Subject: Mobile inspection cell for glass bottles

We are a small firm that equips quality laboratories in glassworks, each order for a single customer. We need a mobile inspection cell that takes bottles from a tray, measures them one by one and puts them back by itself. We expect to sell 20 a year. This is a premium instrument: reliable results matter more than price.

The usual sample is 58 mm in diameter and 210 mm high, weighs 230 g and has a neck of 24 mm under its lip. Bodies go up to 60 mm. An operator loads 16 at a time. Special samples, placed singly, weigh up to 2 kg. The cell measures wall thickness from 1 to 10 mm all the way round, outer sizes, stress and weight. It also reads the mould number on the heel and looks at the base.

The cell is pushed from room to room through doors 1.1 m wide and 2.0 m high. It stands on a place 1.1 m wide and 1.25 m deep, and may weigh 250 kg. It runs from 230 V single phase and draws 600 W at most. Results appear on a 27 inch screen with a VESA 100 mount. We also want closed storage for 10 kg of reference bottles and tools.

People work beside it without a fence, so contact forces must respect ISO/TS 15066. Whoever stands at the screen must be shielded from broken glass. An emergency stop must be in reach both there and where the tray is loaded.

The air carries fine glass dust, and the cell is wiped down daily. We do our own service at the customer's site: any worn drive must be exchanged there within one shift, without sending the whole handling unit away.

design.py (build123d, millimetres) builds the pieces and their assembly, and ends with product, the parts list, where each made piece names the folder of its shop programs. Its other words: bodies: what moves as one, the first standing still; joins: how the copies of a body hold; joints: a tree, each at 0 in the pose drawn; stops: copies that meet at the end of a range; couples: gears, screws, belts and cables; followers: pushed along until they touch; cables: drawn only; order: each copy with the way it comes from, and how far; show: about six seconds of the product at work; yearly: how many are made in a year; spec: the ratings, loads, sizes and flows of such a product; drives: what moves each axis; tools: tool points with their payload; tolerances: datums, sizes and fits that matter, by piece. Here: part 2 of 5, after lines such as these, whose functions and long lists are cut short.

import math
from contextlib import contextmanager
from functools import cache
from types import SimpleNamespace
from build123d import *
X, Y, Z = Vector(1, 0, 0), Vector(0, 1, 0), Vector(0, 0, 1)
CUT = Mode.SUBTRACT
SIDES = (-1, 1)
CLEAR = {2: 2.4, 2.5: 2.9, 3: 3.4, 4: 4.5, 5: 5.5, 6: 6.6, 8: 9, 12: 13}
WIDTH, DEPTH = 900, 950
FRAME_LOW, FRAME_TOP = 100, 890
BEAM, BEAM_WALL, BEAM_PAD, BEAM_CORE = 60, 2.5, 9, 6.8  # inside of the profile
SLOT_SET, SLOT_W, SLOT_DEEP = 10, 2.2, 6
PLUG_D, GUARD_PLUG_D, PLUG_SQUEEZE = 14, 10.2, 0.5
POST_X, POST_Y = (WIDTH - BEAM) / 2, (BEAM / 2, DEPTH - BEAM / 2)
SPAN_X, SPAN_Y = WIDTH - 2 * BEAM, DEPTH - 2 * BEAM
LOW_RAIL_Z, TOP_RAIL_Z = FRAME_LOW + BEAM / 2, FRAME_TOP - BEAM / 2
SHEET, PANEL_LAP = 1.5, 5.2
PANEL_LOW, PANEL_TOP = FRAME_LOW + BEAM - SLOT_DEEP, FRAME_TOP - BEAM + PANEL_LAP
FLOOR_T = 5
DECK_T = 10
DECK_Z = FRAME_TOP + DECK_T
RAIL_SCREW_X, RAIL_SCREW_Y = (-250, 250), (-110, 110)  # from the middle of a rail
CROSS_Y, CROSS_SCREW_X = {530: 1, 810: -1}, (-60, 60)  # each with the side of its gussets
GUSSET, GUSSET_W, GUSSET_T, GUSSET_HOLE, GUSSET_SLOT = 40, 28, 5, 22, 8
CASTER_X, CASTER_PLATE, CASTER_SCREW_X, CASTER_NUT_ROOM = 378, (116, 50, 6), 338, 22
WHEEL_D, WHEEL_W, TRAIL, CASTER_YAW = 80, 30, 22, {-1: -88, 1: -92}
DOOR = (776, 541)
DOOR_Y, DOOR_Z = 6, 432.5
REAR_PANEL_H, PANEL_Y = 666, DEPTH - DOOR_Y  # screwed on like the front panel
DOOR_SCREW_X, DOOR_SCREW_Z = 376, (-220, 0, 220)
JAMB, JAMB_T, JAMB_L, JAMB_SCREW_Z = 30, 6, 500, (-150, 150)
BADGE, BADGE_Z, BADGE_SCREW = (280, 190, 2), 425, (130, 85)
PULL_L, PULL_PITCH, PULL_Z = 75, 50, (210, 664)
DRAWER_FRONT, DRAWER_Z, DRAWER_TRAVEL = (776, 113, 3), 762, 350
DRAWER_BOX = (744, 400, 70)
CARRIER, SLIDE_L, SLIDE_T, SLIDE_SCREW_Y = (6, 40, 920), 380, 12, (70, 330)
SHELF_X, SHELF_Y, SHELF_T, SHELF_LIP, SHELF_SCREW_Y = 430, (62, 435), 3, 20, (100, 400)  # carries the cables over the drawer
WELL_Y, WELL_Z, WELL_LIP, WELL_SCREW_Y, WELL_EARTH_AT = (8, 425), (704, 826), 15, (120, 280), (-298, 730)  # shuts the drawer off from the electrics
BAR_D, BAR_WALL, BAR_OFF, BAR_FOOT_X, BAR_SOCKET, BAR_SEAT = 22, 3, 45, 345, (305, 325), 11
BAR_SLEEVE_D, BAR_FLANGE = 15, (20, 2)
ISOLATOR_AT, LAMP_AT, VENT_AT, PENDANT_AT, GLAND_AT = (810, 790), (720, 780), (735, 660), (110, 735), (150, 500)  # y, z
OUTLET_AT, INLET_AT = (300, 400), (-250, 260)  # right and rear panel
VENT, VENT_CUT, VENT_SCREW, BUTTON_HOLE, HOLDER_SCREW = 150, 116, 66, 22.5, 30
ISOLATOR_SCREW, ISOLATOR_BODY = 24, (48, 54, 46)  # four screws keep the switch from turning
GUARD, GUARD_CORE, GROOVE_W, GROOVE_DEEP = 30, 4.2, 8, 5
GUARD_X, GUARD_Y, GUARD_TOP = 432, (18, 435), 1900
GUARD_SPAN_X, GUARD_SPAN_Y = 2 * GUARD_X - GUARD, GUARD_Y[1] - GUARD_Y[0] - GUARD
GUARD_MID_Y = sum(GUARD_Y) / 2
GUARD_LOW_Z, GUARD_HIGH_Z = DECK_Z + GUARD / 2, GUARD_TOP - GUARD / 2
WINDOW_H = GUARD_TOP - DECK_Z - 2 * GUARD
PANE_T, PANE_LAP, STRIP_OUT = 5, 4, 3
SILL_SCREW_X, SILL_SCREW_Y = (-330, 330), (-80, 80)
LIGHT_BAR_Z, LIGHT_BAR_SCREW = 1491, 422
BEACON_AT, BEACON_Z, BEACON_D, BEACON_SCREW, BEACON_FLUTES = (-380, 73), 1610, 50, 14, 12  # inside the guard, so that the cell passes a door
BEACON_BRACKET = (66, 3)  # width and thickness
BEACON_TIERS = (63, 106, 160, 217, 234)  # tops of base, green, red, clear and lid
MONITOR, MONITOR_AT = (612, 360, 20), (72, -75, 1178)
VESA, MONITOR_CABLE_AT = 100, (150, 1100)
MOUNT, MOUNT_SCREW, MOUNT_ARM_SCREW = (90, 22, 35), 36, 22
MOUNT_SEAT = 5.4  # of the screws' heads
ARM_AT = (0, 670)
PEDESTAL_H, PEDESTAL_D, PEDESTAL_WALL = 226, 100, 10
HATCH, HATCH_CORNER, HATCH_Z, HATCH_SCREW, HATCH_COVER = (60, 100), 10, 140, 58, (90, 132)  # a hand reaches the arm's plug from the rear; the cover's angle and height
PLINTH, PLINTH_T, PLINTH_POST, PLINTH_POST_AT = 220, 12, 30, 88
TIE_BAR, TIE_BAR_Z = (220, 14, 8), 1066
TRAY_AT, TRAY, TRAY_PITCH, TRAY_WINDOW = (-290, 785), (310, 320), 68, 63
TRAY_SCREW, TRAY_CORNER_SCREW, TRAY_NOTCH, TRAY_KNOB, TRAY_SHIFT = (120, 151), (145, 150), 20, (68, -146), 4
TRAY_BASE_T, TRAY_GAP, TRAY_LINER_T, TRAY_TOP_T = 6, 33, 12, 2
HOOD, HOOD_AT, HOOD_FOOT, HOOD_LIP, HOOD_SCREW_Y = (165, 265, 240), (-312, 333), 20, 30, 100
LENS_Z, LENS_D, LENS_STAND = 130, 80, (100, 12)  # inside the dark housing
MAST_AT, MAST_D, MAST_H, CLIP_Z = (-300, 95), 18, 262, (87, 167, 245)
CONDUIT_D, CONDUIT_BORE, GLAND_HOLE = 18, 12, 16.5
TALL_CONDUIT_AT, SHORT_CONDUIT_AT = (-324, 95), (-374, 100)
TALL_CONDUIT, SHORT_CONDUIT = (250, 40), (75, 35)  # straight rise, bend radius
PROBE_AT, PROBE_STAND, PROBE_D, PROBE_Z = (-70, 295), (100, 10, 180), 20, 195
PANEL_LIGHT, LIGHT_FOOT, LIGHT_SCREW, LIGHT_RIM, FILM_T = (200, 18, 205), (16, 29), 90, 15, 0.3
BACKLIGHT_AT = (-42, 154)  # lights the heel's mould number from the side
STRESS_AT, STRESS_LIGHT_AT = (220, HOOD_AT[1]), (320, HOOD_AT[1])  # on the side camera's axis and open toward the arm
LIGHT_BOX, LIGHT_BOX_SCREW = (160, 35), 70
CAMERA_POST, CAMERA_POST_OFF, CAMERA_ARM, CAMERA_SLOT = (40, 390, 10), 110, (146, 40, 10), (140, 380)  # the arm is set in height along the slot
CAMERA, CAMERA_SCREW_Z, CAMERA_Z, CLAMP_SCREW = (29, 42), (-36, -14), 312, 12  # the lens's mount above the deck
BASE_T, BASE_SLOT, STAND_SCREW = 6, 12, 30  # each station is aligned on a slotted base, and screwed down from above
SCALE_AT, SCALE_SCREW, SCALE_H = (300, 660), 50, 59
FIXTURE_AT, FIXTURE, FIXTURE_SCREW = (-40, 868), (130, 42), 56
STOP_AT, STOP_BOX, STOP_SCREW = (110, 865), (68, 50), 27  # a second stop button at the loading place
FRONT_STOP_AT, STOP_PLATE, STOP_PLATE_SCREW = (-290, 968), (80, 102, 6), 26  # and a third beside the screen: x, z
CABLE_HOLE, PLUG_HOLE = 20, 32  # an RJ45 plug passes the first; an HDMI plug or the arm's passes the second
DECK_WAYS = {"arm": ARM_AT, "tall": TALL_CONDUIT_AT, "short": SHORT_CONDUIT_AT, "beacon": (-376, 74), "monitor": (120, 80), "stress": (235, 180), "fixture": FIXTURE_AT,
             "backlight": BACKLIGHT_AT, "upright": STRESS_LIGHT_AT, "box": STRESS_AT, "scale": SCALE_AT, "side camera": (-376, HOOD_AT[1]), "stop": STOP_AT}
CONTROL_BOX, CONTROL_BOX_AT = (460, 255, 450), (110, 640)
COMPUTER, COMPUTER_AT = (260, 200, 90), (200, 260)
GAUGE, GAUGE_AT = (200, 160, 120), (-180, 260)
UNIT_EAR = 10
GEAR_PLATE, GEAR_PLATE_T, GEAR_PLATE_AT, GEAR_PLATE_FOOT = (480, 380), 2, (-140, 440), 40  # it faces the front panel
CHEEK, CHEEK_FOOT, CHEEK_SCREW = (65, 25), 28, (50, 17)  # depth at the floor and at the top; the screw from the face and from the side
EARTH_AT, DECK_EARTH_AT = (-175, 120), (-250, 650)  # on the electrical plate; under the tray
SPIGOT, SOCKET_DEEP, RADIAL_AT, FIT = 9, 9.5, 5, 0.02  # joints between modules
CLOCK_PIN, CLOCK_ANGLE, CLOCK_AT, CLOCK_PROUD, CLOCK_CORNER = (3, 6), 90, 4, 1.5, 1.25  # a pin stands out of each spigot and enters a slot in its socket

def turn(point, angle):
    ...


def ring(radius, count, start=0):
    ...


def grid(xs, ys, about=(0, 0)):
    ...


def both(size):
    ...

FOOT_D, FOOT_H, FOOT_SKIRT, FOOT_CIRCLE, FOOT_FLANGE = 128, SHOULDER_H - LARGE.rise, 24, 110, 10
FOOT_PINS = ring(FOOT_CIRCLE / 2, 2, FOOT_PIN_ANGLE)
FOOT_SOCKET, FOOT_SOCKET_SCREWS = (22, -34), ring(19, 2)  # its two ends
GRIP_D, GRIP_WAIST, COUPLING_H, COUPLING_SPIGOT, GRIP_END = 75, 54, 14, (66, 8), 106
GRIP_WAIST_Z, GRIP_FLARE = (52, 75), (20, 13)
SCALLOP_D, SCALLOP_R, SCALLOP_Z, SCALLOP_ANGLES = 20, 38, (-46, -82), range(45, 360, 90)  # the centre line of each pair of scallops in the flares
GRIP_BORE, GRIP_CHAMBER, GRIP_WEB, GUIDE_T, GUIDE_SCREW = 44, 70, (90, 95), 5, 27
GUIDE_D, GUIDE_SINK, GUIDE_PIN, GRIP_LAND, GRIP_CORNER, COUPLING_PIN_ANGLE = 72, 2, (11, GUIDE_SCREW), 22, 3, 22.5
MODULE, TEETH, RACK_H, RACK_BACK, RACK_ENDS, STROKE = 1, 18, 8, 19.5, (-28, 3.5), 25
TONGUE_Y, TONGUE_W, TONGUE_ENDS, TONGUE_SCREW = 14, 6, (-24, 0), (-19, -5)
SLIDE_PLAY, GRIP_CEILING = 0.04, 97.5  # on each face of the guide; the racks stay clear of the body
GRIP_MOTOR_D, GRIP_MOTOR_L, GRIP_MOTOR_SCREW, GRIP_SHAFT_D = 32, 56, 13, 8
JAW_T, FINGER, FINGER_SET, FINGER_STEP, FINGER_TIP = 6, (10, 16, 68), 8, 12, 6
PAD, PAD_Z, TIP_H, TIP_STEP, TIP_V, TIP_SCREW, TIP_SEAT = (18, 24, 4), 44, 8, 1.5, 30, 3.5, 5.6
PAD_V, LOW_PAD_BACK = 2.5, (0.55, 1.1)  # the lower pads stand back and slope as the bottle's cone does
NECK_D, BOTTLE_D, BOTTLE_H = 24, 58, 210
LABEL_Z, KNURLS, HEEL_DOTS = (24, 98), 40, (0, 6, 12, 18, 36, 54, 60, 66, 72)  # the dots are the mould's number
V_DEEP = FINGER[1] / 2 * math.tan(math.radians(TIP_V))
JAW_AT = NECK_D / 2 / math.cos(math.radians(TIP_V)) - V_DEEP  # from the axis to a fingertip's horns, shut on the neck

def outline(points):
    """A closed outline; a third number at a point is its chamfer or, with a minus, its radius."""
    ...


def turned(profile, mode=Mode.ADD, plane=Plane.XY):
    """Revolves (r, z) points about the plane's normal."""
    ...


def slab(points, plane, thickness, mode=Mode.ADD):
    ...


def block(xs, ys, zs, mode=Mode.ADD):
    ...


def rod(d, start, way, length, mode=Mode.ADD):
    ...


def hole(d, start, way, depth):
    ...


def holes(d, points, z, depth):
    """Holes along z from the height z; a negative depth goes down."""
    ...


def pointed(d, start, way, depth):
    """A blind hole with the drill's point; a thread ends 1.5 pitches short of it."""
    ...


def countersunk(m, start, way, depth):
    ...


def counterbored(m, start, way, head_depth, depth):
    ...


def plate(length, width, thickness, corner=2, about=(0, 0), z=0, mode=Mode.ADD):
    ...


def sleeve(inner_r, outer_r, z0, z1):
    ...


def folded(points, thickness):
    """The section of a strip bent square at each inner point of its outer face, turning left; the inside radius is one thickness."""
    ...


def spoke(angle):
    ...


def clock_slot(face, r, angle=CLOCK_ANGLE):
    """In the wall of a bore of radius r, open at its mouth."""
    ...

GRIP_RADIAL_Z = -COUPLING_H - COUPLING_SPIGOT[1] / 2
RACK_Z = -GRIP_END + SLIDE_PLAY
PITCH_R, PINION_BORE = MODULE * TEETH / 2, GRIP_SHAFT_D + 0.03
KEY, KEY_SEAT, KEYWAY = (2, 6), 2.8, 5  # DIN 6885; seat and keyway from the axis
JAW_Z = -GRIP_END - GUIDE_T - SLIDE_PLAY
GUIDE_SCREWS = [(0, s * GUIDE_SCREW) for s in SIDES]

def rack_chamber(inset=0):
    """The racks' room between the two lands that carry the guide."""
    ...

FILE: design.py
def make_gripper_body():
    """The guide's register is turned in one holding with the motor's pilot bore."""
    r, waist, (w0, w1), mouth, rim = GRIP_D / 2, GRIP_WAIST / 2, GRIP_WAIST_Z, COUPLING_SPIGOT[0] / 2, -GRIP_END - GUIDE_SINK
    with BuildPart() as p:
        turned([(mouth, -COUPLING_H, 0.3), (r, -COUPLING_H), (r, GRIP_FLARE[0] - w0, -15), (waist, -w0, -25), (waist, -w1, -15), (r, -w1 - GRIP_FLARE[1], -8), (r, rim), (GUIDE_D / 2, rim, 0.3),
                (GUIDE_D / 2, -GRIP_END), (20, -GRIP_END), (20, -GRIP_WEB[1]), (7.02, -GRIP_WEB[1]), (7.02, -GRIP_WEB[0]), (GRIP_BORE / 2, -GRIP_WEB[0]), (GRIP_BORE / 2, -w0 + 2), (mouth, -30)])
        extrude(Pos(0, 0, -GRIP_END) * rack_chamber(), GRIP_END - GRIP_CEILING, dir=Z, mode=CUT)
        clock_slot(Plane.XY.offset(-COUPLING_H), mouth, COUPLING_PIN_ANGLE)
        for a in SCALLOP_ANGLES:
            side = Plane(spoke(a) * SCALLOP_R, x_dir=Z, z_dir=spoke(a + 90))
            with BuildSketch() as scallop, Locations((sum(SCALLOP_Z) / 2, 0)):
                SlotCenterToCenter(SCALLOP_Z[0] - SCALLOP_Z[1], SCALLOP_D)
                split(bisect_by=Plane.XZ)
            revolve(side.location * scallop.sketch_local, Axis(side.origin, Z), mode=CUT)
        for a in range(0, 360, 90):
            countersunk(3, spoke(a) * r + Z * GRIP_RADIAL_Z, -spoke(a), 6)
        for x, y in ring(GRIP_MOTOR_SCREW, 4, 45):
            countersunk(3, (x, y, -GRIP_WEB[1]), Z, GRIP_WEB[1] - GRIP_WEB[0])
        holes(4, GUIDE_SCREWS, -GRIP_END, 12)
        holes(CLOCK_PIN[0] - FIT, [GUIDE_PIN], -GRIP_END, 5)
    return p.part


def make_gripper_guide():
    """Hardened, ground and greased. Each rack and its jaw hold it between them; the tongue runs in a slot, whose ends are the stops."""
    with BuildPart() as p:
        turned([(0, 0), (GUIDE_D / 2 - FIT, 0), (GUIDE_D / 2 - FIT, -GUIDE_T), (0, -GUIDE_T)])
        for s in SIDES:
            with BuildSketch(), Locations((s * (sum(TONGUE_ENDS) + STROKE) / 2, s * TONGUE_Y)):
                SlotOverall(TONGUE_ENDS[1] - TONGUE_ENDS[0] + STROKE + 0.1, TONGUE_W + 0.1)
            extrude(amount=-GUIDE_T, mode=CUT)
        for x, y in GUIDE_SCREWS:
            countersunk(4, (x, y, -GUIDE_T), Z, GUIDE_T)
        holes(CLOCK_PIN[0] + FIT, [GUIDE_PIN], -GUIDE_T, GUIDE_T)
    return p.part


def make_gripper_motor():
    r, bore = GRIP_MOTOR_D / 2, GRIP_SHAFT_D / 2 + 0.05
    with BuildPart() as p:
        turned([(bore, -2), (7, -2), (7, 0), (r, 0), (r, 28), (r - 1, 28), (r - 1, GRIP_MOTOR_L - 12), (r, GRIP_MOTOR_L - 12), (r, GRIP_MOTOR_L), (0, GRIP_MOTOR_L),
                (0, 10.05), (bore + 1, 10.05), (bore + 1, 5.95), (bore, 5.95)])
        holes(3, ring(GRIP_MOTOR_SCREW, 4, 45), 0, 7)
    return p.part


def make_gripper_motor_shaft():
    r, end = GRIP_SHAFT_D / 2, RACK_Z + GRIP_WEB[0] + 0.3
    with BuildPart() as p:
        turned([(0, end), (r, end, 0.3), (r, 6), (r + 1, 6), (r + 1, 10), (0, 10)])
        add(Pos(0, 0, RACK_Z + GRIP_WEB[0]) * make_pinion_key(), mode=CUT)
    return p.part


def make_pinion_key():
    with BuildPart() as p:
        block((KEY_SEAT, KEY_SEAT + KEY[0]), both(KEY[0] / 2), (1, 1 + KEY[1]))
    return p.part


def make_pinion():
    base_r, tip_r, root_r = PITCH_R * math.cos(math.radians(20)), PITCH_R + MODULE, PITCH_R - 1.25 * MODULE
    involute = lambda r: math.degrees(math.sqrt((r / base_r) ** 2 - 1) - math.acos(base_r / r))
    half = lambda r: 90 / TEETH - math.degrees(0.04 / PITCH_R) + involute(PITCH_R) - involute(r)
    radii = [base_r + (tip_r - base_r) * k / 4 for k in range(5)]
    with BuildPart() as p:
        with BuildSketch():
            with BuildLine():
                for a in (k * 360 / TEETH for k in range(TEETH)):
                    for s in SIDES:
                        Line(turn((root_r, 0), a + s * half(base_r)), turn((base_r, 0), a + s * half(base_r)))
                        Spline([turn((r, 0), a + s * half(r)) for r in radii])
                    CenterArc((0, 0), tip_r, a - half(tip_r), 2 * half(tip_r))
                    CenterArc((0, 0), root_r, a + half(base_r), 360 / TEETH - 2 * half(base_r))
            make_face()
        extrude(amount=RACK_H)
        turned([(PINION_BORE / 2, 0, 0.6), (tip_r, 0, 0.4), (tip_r, RACK_H, 0.4), (PINION_BORE / 2, RACK_H, 0.6)], Mode.INTERSECT)
        block((0, KEYWAY), both(KEY[0] / 2), (0, RACK_H), CUT)
    return p.part


RACK_GAPS = [x for k in range(-9, 9) if RACK_ENDS[0] - 1 < (x := (k + 0.5) * math.pi * MODULE - JAW_AT) < RACK_ENDS[1] + 1]


def make_rack():
    """x = 0 is the plane of the fingertip's horns."""
    flank = lambda y: math.pi * MODULE / 4 + (PITCH_R - y) * math.tan(math.radians(20))
    tip, root = PITCH_R - MODULE, PITCH_R + 1.25 * MODULE
    with BuildPart() as p:
        block(RACK_ENDS, (tip, RACK_BACK), (0, RACK_H))
        for x in RACK_GAPS:
            slab([(x - flank(tip), tip), (x + flank(tip), tip), (x + flank(root), root), (x - flank(root), root)], Plane.XY, RACK_H, CUT)
        with BuildSketch(), Locations((sum(TONGUE_ENDS) / 2, TONGUE_Y)):
            SlotOverall(TONGUE_ENDS[1] - TONGUE_ENDS[0], TONGUE_W)
        extrude(amount=JAW_Z - RACK_Z)
        holes(3, grid(TONGUE_SCREW, [TONGUE_Y]), JAW_Z - RACK_Z, 9)
    return p.part


FINGER_SCREWS = grid([FINGER_SET + FINGER[0] / 2], both(4))


def make_jaw():
    back, side = FINGER_SET + FINGER[0], FINGER[1] / 2
    with BuildPart() as p:
        slab([(FINGER_SET - 1, -side - 1), (back, -side - 1), (back, TONGUE_Y + 9), (TONGUE_ENDS[0] - 1, TONGUE_Y + 9), (TONGUE_ENDS[0] - 1, side + 1.5), (FINGER_SET - 1, side + 1.5)], Plane.XY.offset(-JAW_T), JAW_T)
        fillet(p.edges().filter_by(Axis.Z), 2)
        for x in TONGUE_SCREW:
            countersunk(3, (x, TONGUE_Y, -JAW_T), Z, JAW_T)
        for x, y in FINGER_SCREWS:
            countersunk(3, (x, y, 0), -Z, JAW_T)
    return p.part


def make_finger():
    thick, wide, long = FINGER
    with BuildPart() as p:
        block((FINGER_SET, FINGER_SET + thick), both(wide / 2), (-long, 0))
        block((FINGER_SET + FINGER_TIP, FINGER_SET + thick), both(wide / 2), (-long, FINGER_STEP - long), CUT)
        holes(3, FINGER_SCREWS, 0, -9)
        hole(3, (FINGER_SET + thick / 2, -wide / 2, -PAD_Z), Y, wide)
        for y in both(TIP_SCREW):
            hole(2, (FINGER_SET, y, TIP_H / 2 - long), X, FINGER_TIP)
    return p.part


def v_pad(backs):
    """With the gripper level, four of these hold the bottle from the side and leave its mouth free: two on the neck, two on its cone."""
    h, t = PAD[1] / 2, PAD[2]
    with BuildPart() as p:
        for z, w in zip((0, t), (PAD[0] / 2 - back for back in backs)):
            with BuildSketch(Plane.XY.offset(z)):
                Polygon((-w, -h), (w, -h), (w - PAD_V, 0), (w, h), (-w, h), (PAD_V - w, 0), align=None)
        loft(ruled=True)
        countersunk(3, (0, 0, t), -Z, t)
    return p.part


def make_v_pad():
    return v_pad((0, 0))


def make_low_v_pad():
    return v_pad(LOW_PAD_BACK)


def make_fingertip():
    """Its V centres the bottle's neck on the last axis; the lip lies on the step."""
    side = FINGER[1] / 2
    with BuildPart() as p:
        for back, z, height in ((0, 0, TIP_H - TIP_STEP), (1.8, TIP_H - TIP_STEP, TIP_STEP)):
            slab([(back, -side), (FINGER_SET, -side), (FINGER_SET, side), (back, side), (back + V_DEEP, 0)], Plane.XY.offset(z), height)
        for y in both(TIP_SCREW):
            counterbored(2, (0, y, TIP_H / 2), X, TIP_SEAT, FINGER_SET)
    return p.part


def make_bottle():
    r, neck, h = BOTTLE_D / 2, NECK_D / 2, BOTTLE_H
    with BuildPart() as p:
        with BuildSketch(Plane.XZ):
            with BuildLine():
                Polyline((r, 112), (r, 5), (r - 5, 0), (r - 11, 0), (0, 4), (0, 9), (r - 6, 5), (r - 3, 8), (r - 3, 112))
                Spline((r - 3, 112), (r - 7, 129), (neck + 3.5, 146), (neck, 168), (neck - 3, h - 16), tangents=((0, 1), (0, 1)))
                Polyline((neck - 3, h - 16), (neck - 3, h), (neck + 0.5, h), (neck + 1.3, h - 1), (neck + 1.3, h - 5.5), (neck, h - 5.5), (neck, h - 16))
                Spline((neck, h - 16), (neck + 3, 168), (neck + 6.5, 147), (r - 4, 130), (r, 112), tangents=((0, -1), (0, -1)))
            make_face()
        revolve(axis=Axis.Z)
        turned([(r, LABEL_Z[0]), (r - 0.8, LABEL_Z[0] + 6), (r - 0.8, LABEL_Z[1] - 6), (r, LABEL_Z[1])], CUT)
        with BuildSketch(), PolarLocations(r - 8, KNURLS):
            Rectangle(4, 1.2)
        extrude(amount=0.4, mode=CUT)
        for a in HEEL_DOTS:
            rod(1.6, spoke(a) * (r - 3) + Z * 3.5, spoke(a) - Z, 1.6)
    return p.part


# ---------------------------------------------------------------- cabinet


@cache
def beam_section():
    """60 x 60 with closed faces. -x and -y look outward; +x and +y have a slot for a panel; a pad behind the middle of each face takes threads."""
    half, wall, pad = BEAM / 2, BEAM / 2 - BEAM_WALL, BEAM / 2 - BEAM_PAD
    void = [(1.5, 8), (1.5, pad), (9, pad), (9, wall), (wall, wall), (wall, 9), (pad, 9), (pad, 1.5), (8, 1.5)]
    with BuildSketch() as s:
        RectangleRounded(BEAM, BEAM, 2)
        with PolarLocations(0, 4):
            add(outline(void), mode=CUT)
        slots = [Location((half, SLOT_SET - half)), Location((SLOT_SET - half, half), 90)]
        with Locations(*slots):
            Rectangle(SLOT_DEEP + 2, SLOT_W + 4, align=(Align.MAX, Align.CENTER))
            Rectangle(SLOT_DEEP, SLOT_W, align=(Align.MAX, Align.CENTER), mode=CUT)
        Circle(BEAM_CORE / 2, mode=CUT)
    return s.sketch


def rail(length, on_panel_face=(), on_outer_face=(), on_front=(), on_inner_face=()):
    """Along z about its middle; each list holds (thread, z)."""
    with BuildPart() as p:
        extrude(beam_section(), length / 2, both=True)
        for s in SIDES:
            hole(8, (0, 0, s * length / 2), -s * Z, 24)
        for side, threads in ((Y, on_panel_face), (-Y, on_outer_face), (-X, on_front), (X, on_inner_face)):
            for d, z in threads:
                pointed(d, side * BEAM / 2 + Z * z, -side, 10 if d == CASTER_NUT_ROOM else 16)
    return p.part


def make_low_cross_rail():
    return rail(SPAN_X, [(6, x) for x in RAIL_SCREW_X], [(d, s * x) for s in SIDES for d, x in ((6, CASTER_SCREW_X), (CASTER_NUT_ROOM, CASTER_X))])


def make_low_side_rail():
    return rail(SPAN_Y, [(6, y) for y in RAIL_SCREW_Y])


def make_top_front_rail():
    return rail(SPAN_X, on_outer_face=[(6, x) for x in RAIL_SCREW_X], on_front=[(8, x) for x in both(BAR_FOOT_X)])


def make_top_rear_rail():
    return rail(SPAN_X, on_outer_face=[(6, x) for x in RAIL_SCREW_X])


def make_top_side_rail():
    gussets = [s * (y + side * (BEAM / 2 + GUSSET_HOLE) - DEPTH / 2) for y, side in CROSS_Y.items() for s in SIDES]
    shelf = [(5, s * (y - DEPTH / 2)) for y in SHELF_SCREW_Y for s in SIDES]
    return rail(SPAN_Y, shelf, [(6, y) for y in RAIL_SCREW_Y], on_inner_face=[(6, y) for y in gussets])


def make_cross_member():
    return rail(SPAN_X, on_outer_face=[(6, x) for x in CROSS_SCREW_X], on_inner_face=[(6, x) for x in both(SPAN_X / 2 - GUSSET_HOLE)])


def make_post():
    with BuildPart() as p:
        extrude(beam_section(), FRAME_TOP - FRAME_LOW)
        hole(8, (0, 0, 0), Z, 19)
        for way in (X, Y):
            for z in (LOW_RAIL_Z, TOP_RAIL_Z):
                hole(PLUG_D, -way * BEAM / 2 + Z * (z - FRAME_LOW), way, BEAM - BEAM_PAD)
                hole(CLEAR[8], Z * (z - FRAME_LOW), way, BEAM / 2)
            for z in (*(DOOR_Z + z for z in JAMB_SCREW_Z), DRAWER_Z):
                pointed(5, way * BEAM / 2 + Z * (z - FRAME_LOW), -way, 14)
    return p.part


def cover_plug(d):
    r = (d + PLUG_SQUEEZE) / 2
    with BuildPart() as p:
        turned([(0, 1.5), (r - 2, 1.3), (r + 1, 0.5), (r + 1, 0), (r, 0), (r, -6, 0.6), (r - 1.5, -6), (r - 1.5, 0), (0, 0)])
    return p.part


def make_plug():
    return cover_plug(PLUG_D)


def make_guard_plug():
    return cover_plug(GUARD_PLUG_D)


def make_gusset():
    """A ribbed corner bracket; its legs lie along x and z."""
    with BuildPart() as p:
        slab([(0, 0), (GUSSET, 0), (GUSSET, GUSSET_T), (GUSSET_T, GUSSET), (0, GUSSET)], Plane.XZ.offset(-GUSSET_W / 2), GUSSET_W)
        hole(2 * GUSSET, (1.2 * GUSSET, -GUSSET_W / 2, 1.2 * GUSSET), Y, GUSSET_W)
        block((GUSSET_T, GUSSET), both(GUSSET_W / 2 - 3), (GUSSET_T, GUSSET), CUT)
        for leg in (Plane.XY, Plane((0, 0, 0), x_dir=Z, z_dir=X)):
            with BuildSketch(leg), Locations((GUSSET_HOLE, 0)):
                SlotCenterToCenter(GUSSET_SLOT, CLEAR[6])
            extrude(amount=GUSSET_T, mode=CUT)
    return p.part


def make_caster_plate():
    """x = 0 is the caster's stem; the post stands on +x."""
    length, width, t = CASTER_PLATE
    with BuildPart() as p:
        plate(length, width, t, 5, (4, 0))
        holes(12, [(0, 0)], 0, t)
        countersunk(8, (POST_X - CASTER_X, 0, 0), Z, t)
        countersunk(6, (CASTER_SCREW_X - CASTER_X, 0, 0), Z, t)
    return p.part


CASTER_H = FRAME_LOW - CASTER_PLATE[2]


def make_caster_stem():
    h = CASTER_H
    with BuildPart() as p:
        turned([(0, h + 14), (6, h + 14, 1), (6, h), (20, h), (23, h - 5), (8, h - 5), (8, h - 11.2), (14, h - 11.2), (14, h - 14), (0, h - 14)])
    return p.part


def make_caster_fork():
    """With its brake pedal; the wheel trails along +x."""
    top, axle, inner = CASTER_H - 5.1, WHEEL_D / 2, WHEEL_W / 2 + 2
    with BuildPart() as p:
        turned([(8.1, top), (24, top), (27, top - 3), (27, top - 8), (14.2, top - 8), (14.2, top - 6), (8.1, top - 6)])
        for y in (inner + 2.5, -inner):
            slab([(-20, top - 4), (-14, 56), (TRAIL - 10, axle - 9, 5), (TRAIL + 12, axle - 9, 5), (TRAIL + 26, top - 16), (TRAIL + 18, top - 4)], Plane.XZ.offset(-y), 2.5)
        rod(8, (TRAIL, -inner - 3, axle), Y, 2 * inner + 6)
        for s in SIDES:
            rod(14, (TRAIL, s * (inner + 2), axle), s * Y, 5)
            rod(14, (TRAIL, s * inner, axle), -s * Y, 1.9)
        slab([(20, top - 5), (TRAIL + 20, top - 5), (TRAIL + 46, top - 13), (TRAIL + 47, top - 9), (TRAIL + 21, top - 1), (20, top - 1)], Plane.XZ.offset(-inner - 3), 2 * inner + 6)
        block((TRAIL + 24, TRAIL + 38), both(10), (top - 14, top), CUT)
        slab([(TRAIL + 21, top - 13), (TRAIL + 34, top - 21), (TRAIL + 41, top - 22), (TRAIL + 42, top - 19), (TRAIL + 35, top - 18), (TRAIL + 22, top - 9)], Plane.XZ.offset(-inner - 2), 2 * inner + 4)
    return p.part


def make_caster_hub():
    w = WHEEL_W / 2
    with BuildPart() as p:
        turned([(4.05, -w), (11, -w), (13, 4 - w), (28, 4 - w), (30, -w), (33, -w), (33, w), (30, w), (28, w - 4), (13, w - 4), (11, w), (4.05, w)])
    return p.part


def make_caster_tyre():
    with BuildPart() as p:
        sleeve(33, WHEEL_D / 2, -WHEEL_W / 2, WHEEL_W / 2)
        fillet(p.edges().filter_by(GeomType.CIRCLE).group_by(SortBy.RADIUS)[-1], 5)
    return p.part


def wall_panel():
    """x along the wall, y the height above the floor."""
    plate(SPAN_Y + 2 * PANEL_LAP, PANEL_TOP - PANEL_LOW, SHEET, 1, (0, (PANEL_TOP + PANEL_LOW) / 2))


def on_side(at):
    return at[0] - DEPTH / 2, at[1]


def vent_opening(at):
    plate(VENT_CUT, VENT_CUT, SHEET, 3, at, mode=CUT)
    holes(CLEAR[4], grid(both(VENT_SCREW), both(VENT_SCREW), at), 0, SHEET)


ISOLATOR_SCREWS = grid(both(ISOLATOR_SCREW), both(ISOLATOR_SCREW))
DOOR_SCREWS = grid(both(DOOR_SCREW_X), DOOR_SCREW_Z, (0, DOOR_Z))


def make_left_panel():
    with BuildPart() as p:
        wall_panel()
        vent_opening(on_side(VENT_AT))
        holes(BUTTON_HOLE, [on_side(ISOLATOR_AT), on_side(LAMP_AT)], 0, SHEET)
        holes(CLEAR[4], [(x + on_side(ISOLATOR_AT)[0], y + ISOLATOR_AT[1]) for x, y in ISOLATOR_SCREWS], 0, SHEET)
        holes(GLAND_HOLE, [on_side(GLAND_AT)], 0, SHEET)
        holes(CLEAR[4], grid([0], both(HOLDER_SCREW), on_side(PENDANT_AT)), 0, SHEET)
    return p.part


def make_right_panel():
    with BuildPart() as p:
        wall_panel()
        vent_opening(on_side(OUTLET_AT))
    return p.part


def make_rear_panel():
    with BuildPart() as p:
        plate(DOOR[0], REAR_PANEL_H, SHEET, 2, (0, (FRAME_LOW + FRAME_TOP) / 2))
        holes(CLEAR[4], DOOR_SCREWS, 0, SHEET)
        holes(GLAND_HOLE, [INLET_AT], 0, SHEET)
    return p.part


def ears(size, at=(0, 0)):
    return grid(both(size[0] / 2 + UNIT_EAR), [0], at)


RAIL_SCREWS = grid(RAIL_SCREW_X, POST_Y) + grid(both(POST_X), RAIL_SCREW_Y, (0, DEPTH / 2))
GEAR_FOOT_SCREWS = grid([GEAR_PLATE_FOOT / 2 + 4], both(190))
CHEEK_SCREWS = grid([-CHEEK_SCREW[0]], both(GEAR_PLATE[0] / 2 - CHEEK_SCREW[1]))
GEAR_PLATE_SCREWS = [(GEAR_PLATE_AT[0] + y, GEAR_PLATE_AT[1] - x) for x, y in GEAR_FOOT_SCREWS + CHEEK_SCREWS]
UNIT_SCREWS = ears(CONTROL_BOX, CONTROL_BOX_AT) + ears(COMPUTER, COMPUTER_AT) + ears(GAUGE, GAUGE_AT)


def make_floor_plate():
    inset = SLOT_SET + 3
    with BuildPart() as p:
        plate(WIDTH - 2 * inset, DEPTH - 2 * inset, FLOOR_T, 2, (0, DEPTH / 2))
        for at in grid(both(POST_X), POST_Y):
            plate(BEAM + 2, BEAM + 2, FLOOR_T, 2, at, mode=CUT)
        holes(CLEAR[6], RAIL_SCREWS, 0, FLOOR_T)
        holes(5, UNIT_SCREWS + GEAR_PLATE_SCREWS, 0, FLOOR_T)
    return p.part


SHELF_SCREWS = grid(both(POST_X), SHELF_SCREW_Y)


def make_cable_shelf():
    """Its rear edge is folded down, so that the cables leave it over a round."""
    front, back = SHELF_Y
    with BuildPart() as p:
        extrude(Plane.YZ.offset(-SHELF_X).location * folded([(back, SHELF_T - SHELF_LIP), (back, SHELF_T), (front, SHELF_T)], SHELF_T), 2 * SHELF_X, dir=X)
        fillet(p.edges().filter_by(Axis.Z).group_by(Axis.Y)[0], 5)
        holes(CLEAR[5], SHELF_SCREWS, 0, SHELF_T)
    return p.part


JAMB_Y = DOOR_Y + SHEET


def make_jamb():
    """An angle behind the edge of the front or rear panel: x leads into the opening, y into the cabinet."""
    with BuildPart() as p:
        slab([(0, 0), (JAMB, 0), (JAMB, JAMB_T), (JAMB_T, JAMB_T), (JAMB_T, JAMB), (0, JAMB)], Plane.XY.offset(-JAMB_L / 2), JAMB_L)
        for z in JAMB_SCREW_Z:
            hole(CLEAR[5], (0, POST_Y[0] - JAMB_Y, z), X, JAMB_T)
        for z in DOOR_SCREW_Z:
            hole(4, (SPAN_X / 2 - DOOR_SCREW_X, 0, z), Y, JAMB_T)
    return p.part


def make_front_panel():
    with BuildPart() as p:
        plate(*DOOR, SHEET, 2, (0, DOOR_Z))
        holes(CLEAR[4], DOOR_SCREWS + grid(both(PULL_PITCH / 2), PULL_Z), 0, SHEET)
        holes(CLEAR[3], grid(*map(both, BADGE_SCREW), (0, BADGE_Z)), 0, SHEET)
    return p.part


def make_name_plate():
    with BuildPart() as p:
        plate(*BADGE)
        holes(CLEAR[3], grid(*map(both, BADGE_SCREW)), 0, BADGE[2])
    return p.part


def make_pull():
    """A length of finger-pull profile along z; y points away from the panel."""
    with BuildPart() as p:
        slab([(-4, 0), (4, 0), (4, 20, 2), (-10, 20, 1), (-10, 16, 1), (-4, 16, 2)], Plane.XY.offset(-PULL_L / 2), PULL_L)
        for z in both(PULL_PITCH / 2):
            hole(4, (0, 0, z), Y, 12)
    return p.part


def make_drawer_front():
    with BuildPart() as p:
        plate(*DRAWER_FRONT)
        holes(CLEAR[4], grid(both(PULL_PITCH / 2), [0]), 0, DRAWER_FRONT[2])
    return p.part


DRAWER_SINK = 45  # from the slides down to the box's bottom


def make_drawer_box():
    width, depth, high = DRAWER_BOX
    w, flat = width / 2, 2 * SHEET
    with BuildPart() as p:
        extrude(Plane.XZ.offset(-flat - 1).location * folded([(-w, high), (-w, 0), (w, 0), (w, high)], SHEET), depth - 2 * flat - 2, dir=Y)
        extrude(Plane.YZ.offset(flat + 1 - w).location * folded([(0, high), (0, 0), (depth, 0), (depth, high)], SHEET), width - 2 * flat - 2, dir=X)
        for x in both(PULL_PITCH / 2):
            hole(CLEAR[4], (x, 0, DRAWER_SINK), Y, SHEET)
        for s, y in grid(SIDES, SLIDE_SCREW_Y):
            hole(CLEAR[4], (s * w, y - DRAWER_FRONT[2], DRAWER_SINK), -s * X, SHEET)
    return p.part


WELL_X, WELL_SIDE_Y = SPAN_X / 2 + SHEET, BEAM + 2
WELL_NOTCH = (SPAN_X / 2 - CARRIER[0] - SLIDE_T - 1, DRAWER_Z - CARRIER[1] / 2 - 1, DRAWER_Z + CARRIER[1] / 2 + 1)  # round each slide: from x, and its z


def make_drawer_well():
    """Floor, sides and back round the drawer, up to the cable shelf; a lip stiffens its front edge."""
    (front, back), (low, top), relief = WELL_Y, WELL_Z, 2 * SHEET + 1
    across = Plane.YZ.offset(relief - WELL_X).location
    with BuildPart() as p:
        extrude(Plane.XZ.offset(-WELL_SIDE_Y).location * folded([(-WELL_X, top), (-WELL_X, low), (WELL_X, low), (WELL_X, top)], SHEET), back - relief - WELL_SIDE_Y, dir=Y)
        extrude(across * folded([(WELL_SIDE_Y, low), (back, low), (back, top)], SHEET), 2 * (WELL_X - relief), dir=X)
        extrude(across * folded([(WELL_SIDE_Y, low + SHEET), (front, low + SHEET), (front, low - WELL_LIP)], SHEET), 2 * (WELL_X - relief), dir=X)
        for s in SIDES:
            block((s * WELL_NOTCH[0], s * WELL_X), (back - SHEET, back), WELL_NOTCH[1:], CUT)
            for y in WELL_SCREW_Y:
                hole(CLEAR[4], (s * WELL_X, y, DRAWER_Z), -s * X, SHEET)
        hole(CLEAR[5], (WELL_EARTH_AT[0], back, WELL_EARTH_AT[1]), -Y, SHEET)
    return p.part


def make_slide_carrier():
    """A flat bar along z from front post to rear post."""
    t, high, length = CARRIER
    with BuildPart() as p:
        block((0, t), both(high / 2), both(length / 2))
        for y in POST_Y:
            countersunk(5, (t, 0, y - DEPTH / 2), -X, t)
        for s, y in grid(SIDES, SLIDE_SCREW_Y):
            countersunk(4, (0, 0, s * (y - DEPTH / 2)), X, t)
        for y in WELL_SCREW_Y:
            hole(4, (0, 0, y - DEPTH / 2), X, t)
    return p.part


SLIDE_START = 42


def make_slide_channel():
    """The fixed member, along z from the cabinet's front; its end lugs stop the runner."""
    with BuildPart() as p:
        block((0, SLIDE_T - 2), both(17.5), (SLIDE_START, SLIDE_START + SLIDE_L + 60))
        block((4, 8), both(15), (SLIDE_START + 5, SLIDE_START + SLIDE_L + 55), CUT)
        block((4, SLIDE_T), both(12), (0, SLIDE_START + SLIDE_L + 60), CUT)
        for z in SLIDE_SCREW_Y:
            hole(4, (0, 0, z), X, 4)
    return p.part


def make_slide_runner():
    end = SLIDE_START + SLIDE_L + 55
    with BuildPart() as p:
        block((4.5, SLIDE_T), both(11.95), (SLIDE_START, end))
        block((4.1, 7.95), both(14.95), (SLIDE_START + 5 + DRAWER_TRAVEL, end))
        for z in SLIDE_SCREW_Y:
            hole(4, (SLIDE_T, 0, z), -X, SLIDE_T - 4.5)
    return p.part

def make_bar_foot():
    """z points away from the frame, the bar's socket along +x."""
    reach, socket_end = BAR_FOOT_X - BAR_SOCKET[0], BAR_FOOT_X - BAR_SOCKET[1]
    with BuildPart() as p:
        for origin, normal, r in (((0, 0, 0), Z, 19), ((0, 0, 12), Z, 17), ((5, 0, 33), (1, 0, 1.6), 15), ((reach - 18, 0, BAR_OFF), X, 15)):
            with BuildSketch(Plane(origin, x_dir=Y, z_dir=normal)):
                Circle(r)
        loft()
        rod(29.6, (reach - 19, 0, BAR_OFF), X, 19)
        hole(BAR_D + 0.3, (socket_end, 0, BAR_OFF), X, reach)
        hole(BAR_FLANGE[0] + 0.6, (0, 0, BAR_SEAT), Z, 2 * BAR_OFF)
        hole(BAR_SLEEVE_D + 0.3, (0, 0, 0), Z, BAR_SEAT)
    return p.part


def make_bar_sleeve():
    """It carries the screw's preload past the plastic to the frame; its flange holds the foot."""
    bore, r, (flange, t) = CLEAR[8] / 2, BAR_SLEEVE_D / 2, BAR_FLANGE
    with BuildPart() as p:
        turned([(bore, 0), (r, 0, 0.3), (r, BAR_SEAT), (flange / 2, BAR_SEAT), (flange / 2, BAR_SEAT + t, 0.3), (bore, BAR_SEAT + t)])
    return p.part


def make_push_bar():
    with BuildPart() as p:
        sleeve(BAR_D / 2 - BAR_WALL, BAR_D / 2, *both(BAR_SOCKET[1]))
    return p.part


# ---------------------------------------------------------------- guard


@cache
def guard_section(grooves):
    """30 x 30 with closed faces; a groove for the pane on +x, and with two also on +y."""
    with BuildSketch() as s:
        RectangleRounded(GUARD, GUARD, 1.5)
        with GridLocations(18, 18, 2, 2):
            RectangleRounded(5.6, 5.6, 1, mode=CUT)
        with PolarLocations(GUARD / 2, grooves, angular_range=90 * grooves):
            Rectangle(2 * GROOVE_DEEP, GROOVE_W, mode=CUT)
        Circle(GUARD_CORE / 2, mode=CUT)
    return s.sketch


def guard_post(grooves):
    height = GUARD_TOP - DECK_Z
    with BuildPart() as p:
        extrude(guard_section(grooves), height)
        hole(6, (0, 0, 0), Z, GUARD / 2)
        for way in (X, Y)[:grooves]:
            for z in (GUARD / 2, height - GUARD / 2):
                hole(GUARD_PLUG_D, -way * GUARD / 2 + Z * z, way, 0.75 * GUARD)
                hole(CLEAR[5], Z * z, way, GUARD / 2)
            if grooves == 2:
                hole(3, way * GUARD / 2 + (X + Y - way) * (GUARD_X - LIGHT_BAR_SCREW) + Z * (LIGHT_BAR_Z - DECK_Z), -way, 4)
    return p.part


def make_guard_front_post():
    return guard_post(2)


def make_guard_rear_post():
    return guard_post(1)


def guard_rail(length, sill_screws=(), on_back=(), on_side_face=()):
    with BuildPart() as p:
        extrude(guard_section(1), length / 2, both=True)
        for s in SIDES:
            hole(5, (0, 0, s * length / 2), -s * Z, 18)
        for z in sill_screws:
            counterbored(4, (GUARD / 2, 0, z), -X, 13, GUARD)
        for z in on_back:
            pointed(4, (-GUARD / 2, 0, z), X, 9)
        for z in on_side_face:
            pointed(5, (0, GUARD / 2, z), -Y, 11)
    return p.part


def make_guard_front_sill():
    return guard_rail(GUARD_SPAN_X, SILL_SCREW_X, on_side_face=[*both(MOUNT_SCREW), *(FRONT_STOP_AT[0] + x for x in both(STOP_PLATE_SCREW))])


def make_guard_side_sill():
    return guard_rail(GUARD_SPAN_Y, SILL_SCREW_Y)


def make_guard_front_rail():
    return guard_rail(GUARD_SPAN_X, on_side_face=[BEACON_AT[0] + x for x in both(BEACON_SCREW)])


def make_guard_side_rail():
    return guard_rail(GUARD_SPAN_Y)


def make_guard_cap():
    with BuildPart() as p:
        plate(GUARD, GUARD, 3, 1.5)
        rod(GUARD_CORE + PLUG_SQUEEZE / 2, (0, 0, 0), -Z, 8)
    return p.part


def glazing_strip(length):
    """A rubber U along z; x = 0 is the groove's floor."""
    w, pane, high = GROOVE_W / 2, PANE_T / 2, GROOVE_DEEP + STRIP_OUT
    with BuildPart() as p:
        slab([(0, -w), (high, -w), (high, -pane), (GROOVE_DEEP - PANE_LAP, -pane), (GROOVE_DEEP - PANE_LAP, pane), (high, pane), (high, w), (0, w)], Plane.XY.offset(-length / 2), length)
    return p.part


def make_front_strip():
    return glazing_strip(GUARD_SPAN_X + 2 * GROOVE_DEEP)


def make_side_strip():
    return glazing_strip(GUARD_SPAN_Y + 2 * GROOVE_DEEP)


def make_upright_strip():
    return glazing_strip(WINDOW_H - 2 * STRIP_OUT)


WINDOW_Z = (DECK_Z + GUARD_TOP) / 2


def pane(span, ways=()):
    with BuildPart() as p:
        plate(span + 2 * PANE_LAP - 0.5, WINDOW_H + 2 * PANE_LAP, PANE_T, 2)
        for x, z in ways:
            hole(PLUG_HOLE, (x, z - WINDOW_Z, 0), Z, PANE_T)
    return p.part


def make_front_pane():
    return pane(GUARD_SPAN_X, [MONITOR_CABLE_AT, FRONT_STOP_AT])


def make_side_pane():
    return pane(GUARD_SPAN_Y)


def make_light_bar():
    with BuildPart() as p:
        block(both(LIGHT_BAR_SCREW + 4), both(5), (0, 10))
        holes(CLEAR[3], grid(both(LIGHT_BAR_SCREW), [0]), 0, 10)
    return p.part


BEACON_SCREWS = grid(both(BEACON_SCREW), [22])  # on the side that is reached from the guard's open rear


def make_beacon_bracket():
    """It hangs from the guard's front rail; z = 0 is the stack light's seat."""
    (w, t), face, high = BEACON_BRACKET, GUARD_Y[0] + GUARD / 2 - BEACON_AT[1], GUARD_HIGH_Z - BEACON_Z
    with BuildPart() as p:
        extrude(Plane.YZ.offset(-w / 2).location * folded([(face, high + 13), (face, -t), (w / 2, -t)], t), w, dir=X)
        for x in both(BEACON_SCREW):
            hole(CLEAR[5], (x, face, high), Y, t)
        holes(CLEAR[4], BEACON_SCREWS, 0, -t)
        holes(10, [(0, 0)], 0, -t)
    return p.part


def make_beacon_base():
    r = BEACON_D / 2
    with BuildPart() as p:
        turned([(5, 0), (33, 0), (33, 7, 1.5), (13, 8), (13, 35), (r, 35, 1.5), (r, BEACON_TIERS[0]), (0, BEACON_TIERS[0]), (0, 30), (5, 30)])
        for x, y in BEACON_SCREWS:
            counterbored(4, (x, y, 9), -Z, 5, 9)
    return p.part


def beacon_tier(k):
    low, high, r = BEACON_TIERS[k - 1], BEACON_TIERS[k], BEACON_D / 2
    with BuildPart() as p:
        turned([(0, low), (r, low), (r, low + 11), (r - 0.6, low + 12), (r - 0.6, high), (0, high)] if k < 4 else [(0, low), (r + 0.5, low), (r + 0.5, high, 1.5), (0, high)])
        if k < 4:
            holes(8, ring(r + 2.9, BEACON_FLUTES), low + 14, high - low - 16)
    return p.part


def make_mount_block():
    """Carries the monitor's arm, on the front of the guard's sill."""
    w, d, h = MOUNT
    with BuildPart() as p:
        block(both(w / 2), (-d, 0), (0, h))
        for x in both(MOUNT_SCREW):
            counterbored(5, (x, -d, GUARD / 2), Y, MOUNT_SEAT, d)
        holes(6, grid(both(MOUNT_ARM_SCREW), [-d / 2]), h, -16)
    return p.part


def make_mount_cap():
    with BuildPart() as p:
        block((0, 3), (-MOUNT[1], 0), (0, MOUNT[2]))
    return p.part


MOUNT_TOP = Vector(0, GUARD_Y[0] - GUARD / 2 - MOUNT[1] / 2, DECK_Z + MOUNT[2])
MONITOR_BACK = 38
VESA_AT = Vector(*MONITOR_AT) + Y * MONITOR_BACK


def make_monitor_arm():
    """Foot, column and VESA 100 plate."""
    x, y, z = VESA_AT - MOUNT_TOP
    with BuildPart() as p:
        block(both(32), both(MOUNT[1] / 2), (0, 48))
        fillet(p.edges().filter_by(Axis.Z), 6)
        for s in SIDES:
            counterbored(6, (s * MOUNT_ARM_SCREW, 0, 48), -Z, 38, 48)
        block(both(14), (-8, 10), (48, z + 20))
        block((0, x + 20), (y + 3, 0), (z - 20, z + 20))
        block((x - 58, x + 58), (y, y + 3), (z - 58, z + 58))
        for u, v in grid(both(VESA / 2), both(VESA / 2), (x, z)):
            hole(CLEAR[4], (u, y, v), Y, 3)
    return p.part


def make_tag():
    with BuildPart() as p:
        plate(45, 24, 4, 2)
    return p.part


def make_monitor():
    """z points to the viewer, from the face of the bezel."""
    w, h, t = MONITOR
    with BuildPart() as p:
        plate(w, h, t, 5, z=-t)
        with BuildSketch(Plane.XY.offset(-t)):
            RectangleRounded(w - 60, h - 60, 20)
        with BuildSketch(Plane.XY.offset(-MONITOR_BACK)):
            RectangleRounded(w - 220, h - 160, 20)
        loft()
        plate(w - 36, h - 44, 3, 1, (0, 8), -3, CUT)
        holes(4, grid(both(VESA / 2), both(VESA / 2)), -MONITOR_BACK, 10)
    return p.part


def make_screen():
    with BuildPart() as p:
        plate(MONITOR[0] - 38, MONITOR[1] - 46, 1.5, 1, (0, 8), -3)
    return p.part


# ---------------------------------------------------------------- deck and stations

PLINTH_POSTS = grid(both(PLINTH_POST_AT), both(PLINTH_POST_AT))
PEDESTAL_SCREWS = ring((PEDESTAL_D - PEDESTAL_WALL) / 2, 4)
PLINTH_SEATS = {"Pedestal": turn(PEDESTAL_SCREWS[0], 45), "Plinth post": (PLINTH_POST / 3, 0)}  # a point of each end face
PEDESTAL_GUSSETS = [(ARM_AT[0] + s * PLINTH_POST_AT, ARM_AT[1] - PLINTH_POST_AT - PLINTH_POST / 2) for s in SIDES]
TRAY_SCREWS, TRAY_CORNER_SCREWS = grid(*map(both, TRAY_SCREW)), grid(*map(both, TRAY_CORNER_SCREW))
TRAY_KNOBS = [(-s * TRAY_KNOB[0], -s * TRAY_KNOB[1]) for s in SIDES]
HOOD_SCREWS = grid(both(HOOD[0] / 2 + HOOD_FOOT / 2), both(HOOD_SCREW_Y), HOOD_AT)
SILL_SCREWS = grid(SILL_SCREW_X, GUARD_Y[:1]) + grid(both(GUARD_X), SILL_SCREW_Y, (0, GUARD_MID_Y))
DECK_SCREWS = RAIL_SCREWS + grid(CROSS_SCREW_X, CROSS_Y)
LENS_STAND_AT = (HOOD_AT[0] + 38, HOOD_AT[1])
CAMERA_POST_X = CAMERA[0] / 2 + CAMERA_ARM[2]
BASES = {  # length, width and middle; the station's screws from below; the slots; the hole for a lead
    "Light base": SimpleNamespace(size=(250, 36), about=(0, 0), screws=grid(both(LIGHT_SCREW), [0]), slots=grid(both(114), [0]), lead=True),
    "Stand base": SimpleNamespace(size=(144, 36), about=(0, 0), screws=grid(both(STAND_SCREW), [0]), slots=grid(both(61), [0]), lead=False),
    "Stress base": SimpleNamespace(size=(156, 252), about=(0, -8), slots=grid(both(55), both(100)), lead=True,
                                   screws=grid(both(LIGHT_BOX_SCREW), [0]) + grid([CAMERA_POST_X + CAMERA_POST[2] / 2], both(CLAMP_SCREW), (0, -CAMERA_POST_OFF))),
}
STATIONS = {"backlight": ("Light base", BACKLIGHT_AT, 0), "upright": ("Light base", STRESS_LIGHT_AT, 90), "probe": ("Stand base", PROBE_AT, 0),
            "side camera": ("Stand base", LENS_STAND_AT, 90), "stress": ("Stress base", STRESS_AT, 0)}
STATION_SCREWS = [(x + u, y + v) for base, (x, y), angle in STATIONS.values() for u, v in (turn(slot, angle) for slot in BASES[base].slots)]
WIDE_WAYS = [DECK_WAYS["monitor"], DECK_WAYS["arm"]]
BUSHED_WAYS = [at for at in DECK_WAYS.values() if at not in (TALL_CONDUIT_AT, SHORT_CONDUIT_AT, *WIDE_WAYS)]
STOP_SCREWS = [(s * STOP_SCREW, -s * STOP_SCREW) for s in SIDES]
FROM_BELOW = {  # countersunk screws that come up through the deck
    8: [(x + ARM_AT[0], y + ARM_AT[1]) for x, y in PLINTH_POSTS] + [MAST_AT],
    6: [(x + ARM_AT[0], y + ARM_AT[1]) for x, y in PEDESTAL_SCREWS] + grid(both(GUARD_X), GUARD_Y),
    5: grid(both(SCALE_SCREW), [0], SCALE_AT),
}
FIXTURE_SCREWS = grid(both(FIXTURE_SCREW), both(FIXTURE_SCREW), FIXTURE_AT)


def make_deck():
    with BuildPart() as p:
        plate(WIDTH, DEPTH, DECK_T, 2, (0, DEPTH / 2))
        holes(CABLE_HOLE, BUSHED_WAYS, 0, DECK_T)
        holes(PLUG_HOLE, WIDE_WAYS, 0, DECK_T)
        holes(5, [DECK_EARTH_AT], 0, DECK_T)
        holes(16, [TALL_CONDUIT_AT, SHORT_CONDUIT_AT], 0, DECK_T)
        holes(4, SILL_SCREWS + HOOD_SCREWS + [(x + STOP_AT[0], y + STOP_AT[1]) for x, y in STOP_SCREWS], 0, DECK_T)
        holes(6, [(x + TRAY_AT[0], y + TRAY_AT[1]) for x, y in TRAY_SCREWS + TRAY_CORNER_SCREWS] + FIXTURE_SCREWS + [(x, y - GUSSET_HOLE) for x, y in PEDESTAL_GUSSETS], 0, DECK_T)
        holes(6, STATION_SCREWS, 0, DECK_T)
        for x, y in DECK_SCREWS:
            countersunk(6, (x, y, DECK_T), -Z, DECK_T)
        for m, points in FROM_BELOW.items():
            for x, y in points:
                countersunk(m, (x, y, 0), Z, DECK_T)
    return p.part


def grommet(d, length=DECK_T):
    r, bore = (d + PLUG_SQUEEZE) / 2, d / 2 - 2.5
    with BuildPart() as p:
        turned([(bore, -1.5, 0.5), (r + 2, -1.5), (r + 2, 0), (r, 0), (r, length, 0.6), (bore, length, 0.5)])
    return p.part


def make_grommet():
    return grommet(CABLE_HOLE)


def make_short_grommet():
    return grommet(CABLE_HOLE, BASE_T)


def make_wide_grommet():
    return grommet(PLUG_HOLE)


def station_base(name):
    """Its slots run along y."""
    base = BASES[name]
    with BuildPart() as p:
        plate(*base.size, BASE_T, 5, base.about)
        with BuildSketch(), Locations(*base.slots):
            SlotCenterToCenter(BASE_SLOT, CLEAR[6], rotation=90)
        extrude(amount=BASE_T, mode=CUT)
        if base.lead:
            holes(CABLE_HOLE, [(0, 0)], 0, BASE_T)
        for x, y in base.screws:
            countersunk(5, (x, y, 0), Z, BASE_T)
    return p.part


def make_light_base():
    return station_base("Light base")


def make_stand_base():
    return station_base("Stand base")


def make_stress_base():
    return station_base("Stress base")


def make_pedestal():
    with BuildPart() as p:
        sleeve(PEDESTAL_D / 2 - PEDESTAL_WALL, PEDESTAL_D / 2, 0, PEDESTAL_H)
        holes(6, PEDESTAL_SCREWS, 0, 16)
        holes(6, PEDESTAL_SCREWS, PEDESTAL_H, -16)
        with BuildSketch(Plane.XZ), Locations((0, HATCH_Z)):
            RectangleRounded(*HATCH, HATCH_CORNER)
        extrude(amount=-PEDESTAL_D / 2, mode=CUT)
        for z in both(HATCH_SCREW):
            hole(4, (0, PEDESTAL_D / 2, HATCH_Z + z), -Y, PEDESTAL_WALL + 0.5)
    return p.part


def make_hatch_cover():
    """Rolled to the pedestal; z = 0 is its middle."""
    r, (angle, high) = PEDESTAL_D / 2, HATCH_COVER
    with BuildPart() as p:
        with BuildSketch(Plane(origin=(0, 0, 0), x_dir=spoke(90 - angle / 2), z_dir=spoke(-angle / 2))), Locations((r + SHEET / 2, 0)):
            Rectangle(SHEET, high)
        revolve(axis=Axis.Z, revolution_arc=angle)
        for z in both(HATCH_SCREW):
            hole(CLEAR[4], (0, r + SHEET, z), -Y, 2 * SHEET)
    return p.part


def make_plinth_post():
    half = PLINTH_POST / 2
    with BuildPart() as p:
        block(both(half), both(half), (0, PEDESTAL_H))
        hole(8, (0, 0, 0), Z, 20)
        hole(8, (0, 0, PEDESTAL_H), -Z, 20)
        hole(6, (0, -half, GUSSET_HOLE), Y, 14)
        hole(5, (-half, 0, TIE_BAR_Z - DECK_Z), X, 14)
    return p.part


def make_plinth():
    with BuildPart() as p:
        plate(PLINTH, PLINTH, PLINTH_T, 10)
        holes(30, [(0, 0)], 0, PLINTH_T)
        holes(CLEAR[8], PLINTH_POSTS, 0, PLINTH_T)
        holes(6, ring(FOOT_CIRCLE / 2, 4, 45), 0, PLINTH_T)
        holes(4.98, FOOT_PINS, 0, PLINTH_T)
        holes(3, FOOT_SOCKET_SCREWS, 0, PLINTH_T)
        for x, y in PEDESTAL_SCREWS:
            countersunk(6, (x, y, PLINTH_T), -Z, PLINTH_T)
    return p.part


def make_tie_bar():
    with BuildPart() as p:
        plate(*TIE_BAR)
        holes(CLEAR[5], grid(both(PLINTH_POST_AT), [0]), 0, TIE_BAR[2])
    return p.part


def tray_windows(size, thickness, corner):
    with BuildSketch() as s, GridLocations(TRAY_PITCH, TRAY_PITCH, 4, 4):
        RectangleRounded(size, size, corner)
    extrude(s.sketch, thickness, mode=CUT)


def make_tray_base():
    with BuildPart() as p:
        plate(*TRAY, TRAY_BASE_T, 8)
        holes(CLEAR[6], TRAY_SCREWS + TRAY_CORNER_SCREWS, 0, TRAY_BASE_T)
    return p.part


def make_tray_top():
    """Its corners are notched over the base's screws."""
    with BuildPart() as p:
        plate(*TRAY, TRAY_TOP_T, 8)
        for corner in grid(both(TRAY[0] / 2), both(TRAY[1] / 2)):
            plate(2 * TRAY_NOTCH, 2 * TRAY_NOTCH, TRAY_TOP_T, 5, corner, mode=CUT)
        tray_windows(TRAY_WINDOW, TRAY_TOP_T, 8)
        holes(CLEAR[6], TRAY_SCREWS, 0, TRAY_TOP_T)
        with BuildSketch(), Locations(*TRAY_KNOBS):
            SlotOverall(22, CLEAR[6], rotation=45)
        extrude(amount=TRAY_TOP_T, mode=CUT)
    return p.part


def make_tray_liner():
    """Pushed along the diagonal under the top, it narrows all windows at once."""
    with BuildPart() as p:
        plate(TRAY[0] - 20, 3 * TRAY_PITCH + TRAY_WINDOW + 10, TRAY_LINER_T, 20)
        plate(2 * TRAY_SCREW[0] - 40, TRAY[1] - 12, TRAY_LINER_T, 5)
        tray_windows(TRAY_WINDOW, TRAY_LINER_T, 15)
        holes(6, TRAY_KNOBS, 0, TRAY_LINER_T)
    return p.part


def spacer(d, bore, length):
    with BuildPart() as p:
        turned([(bore / 2, 0), (d / 2, 0, 0.3), (d / 2, length, 0.3), (bore / 2, length)])
    return p.part


def make_tray_spacer():
    return spacer(12, CLEAR[6], TRAY_GAP)


def make_light_foot():
    return spacer(LIGHT_FOOT[0], CLEAR[5], LIGHT_FOOT[1])


def make_star_knob():
    with BuildPart() as p:
        with BuildSketch(Plane.XY.offset(20)):
            Circle(15)
            with PolarLocations(18, 7):
                Circle(5, mode=CUT)
        extrude(amount=10)
        turned([(0, -14), (3, -14), (3, 0), (6, 0), (6, 20), (0, 20)])
        with BuildSketch():
            RegularPolygon(6.5, 6, major_radius=False)
        extrude(amount=10)
    return p.part


def make_hood():
    """Front and top of the dark housing, with a lip for its back."""
    w, d, h = HOOD
    with BuildPart() as p:
        extrude(Plane.YZ.offset(-w / 2).location * folded([(d / 2, h - HOOD_LIP), (d / 2, h), (-d / 2, h), (-d / 2, 0)], SHEET), w, dir=X)
        hole(GLAND_HOLE, (SHORT_CONDUIT_AT[0] - HOOD_AT[0], -d / 2, sum(SHORT_CONDUIT)), Y, SHEET)
    return p.part


def make_hood_back():
    with BuildPart() as p:
        block(both(HOOD[0] / 2), (0, HOOD[2] - HOOD_LIP), (0, SHEET))
    return p.part


def hood_side(window):
    """Its foot points along +x."""
    d, h = HOOD[1] - 2 * SHEET, HOOD[2] - SHEET
    with BuildPart() as p:
        extrude(Plane.XZ.offset(-d / 2).location * folded([(-SHEET, h), (-SHEET, 0), (HOOD_FOOT, 0)], SHEET), d, dir=-Y)
        fillet(p.edges().filter_by(Axis.X).group_by(Axis.Z)[-1], SHEET)
        holes(CLEAR[4], grid([HOOD_FOOT / 2], both(HOOD_SCREW_Y)), 0, SHEET)
        if window:
            hole(LENS_D + 10, (0, 0, LENS_Z), -X, SHEET)
    return p.part


def make_hood_wall():
    return hood_side(False)


def make_hood_window_wall():
    return hood_side(True)


LENS_SCREWS = ring(44, 2)


def make_lens_stand():
    """x across, y up."""
    w, t = LENS_STAND
    with BuildPart() as p:
        plate(w, LENS_Z + w / 2 - BASE_T, t, 2, (0, (LENS_Z + w / 2 + BASE_T) / 2))
        holes(72, [(0, LENS_Z)], 0, t)
        holes(4, [(x, y + LENS_Z) for x, y in LENS_SCREWS], 0, t)
        for x in both(STAND_SCREW):
            hole(5, (x, BASE_T, t / 2), Y, 14)
    return p.part


def make_side_lens():
    """z along the view; z = 0 is the back of its flange."""
    with BuildPart() as p:
        turned([(10, -64), (12.7, -64), (12.7, -60), (16, -60), (16, -44), (35, -20), (35, 0), (49, 0), (49, 5), (LENS_D / 2, 5), (LENS_D / 2, 36), (LENS_D / 2 - 3, 36), (LENS_D / 2 - 3, 26),
                (31, 26), (31, -18), (10, -44)])
        holes(CLEAR[4], LENS_SCREWS, 0, 5)
        holes(7.4, LENS_SCREWS, 5, 40)
    return p.part


def make_side_lens_glass():
    with BuildPart() as p:
        turned([(0, 26), (LENS_D / 2 - 3, 26), (LENS_D / 2 - 3, 31), (20, 33.5), (0, 34.5)])
    return p.part


ETHERNET_AT, TRIGGER_AT = (0, -16, -53), (-4.5, 8.5, -53)
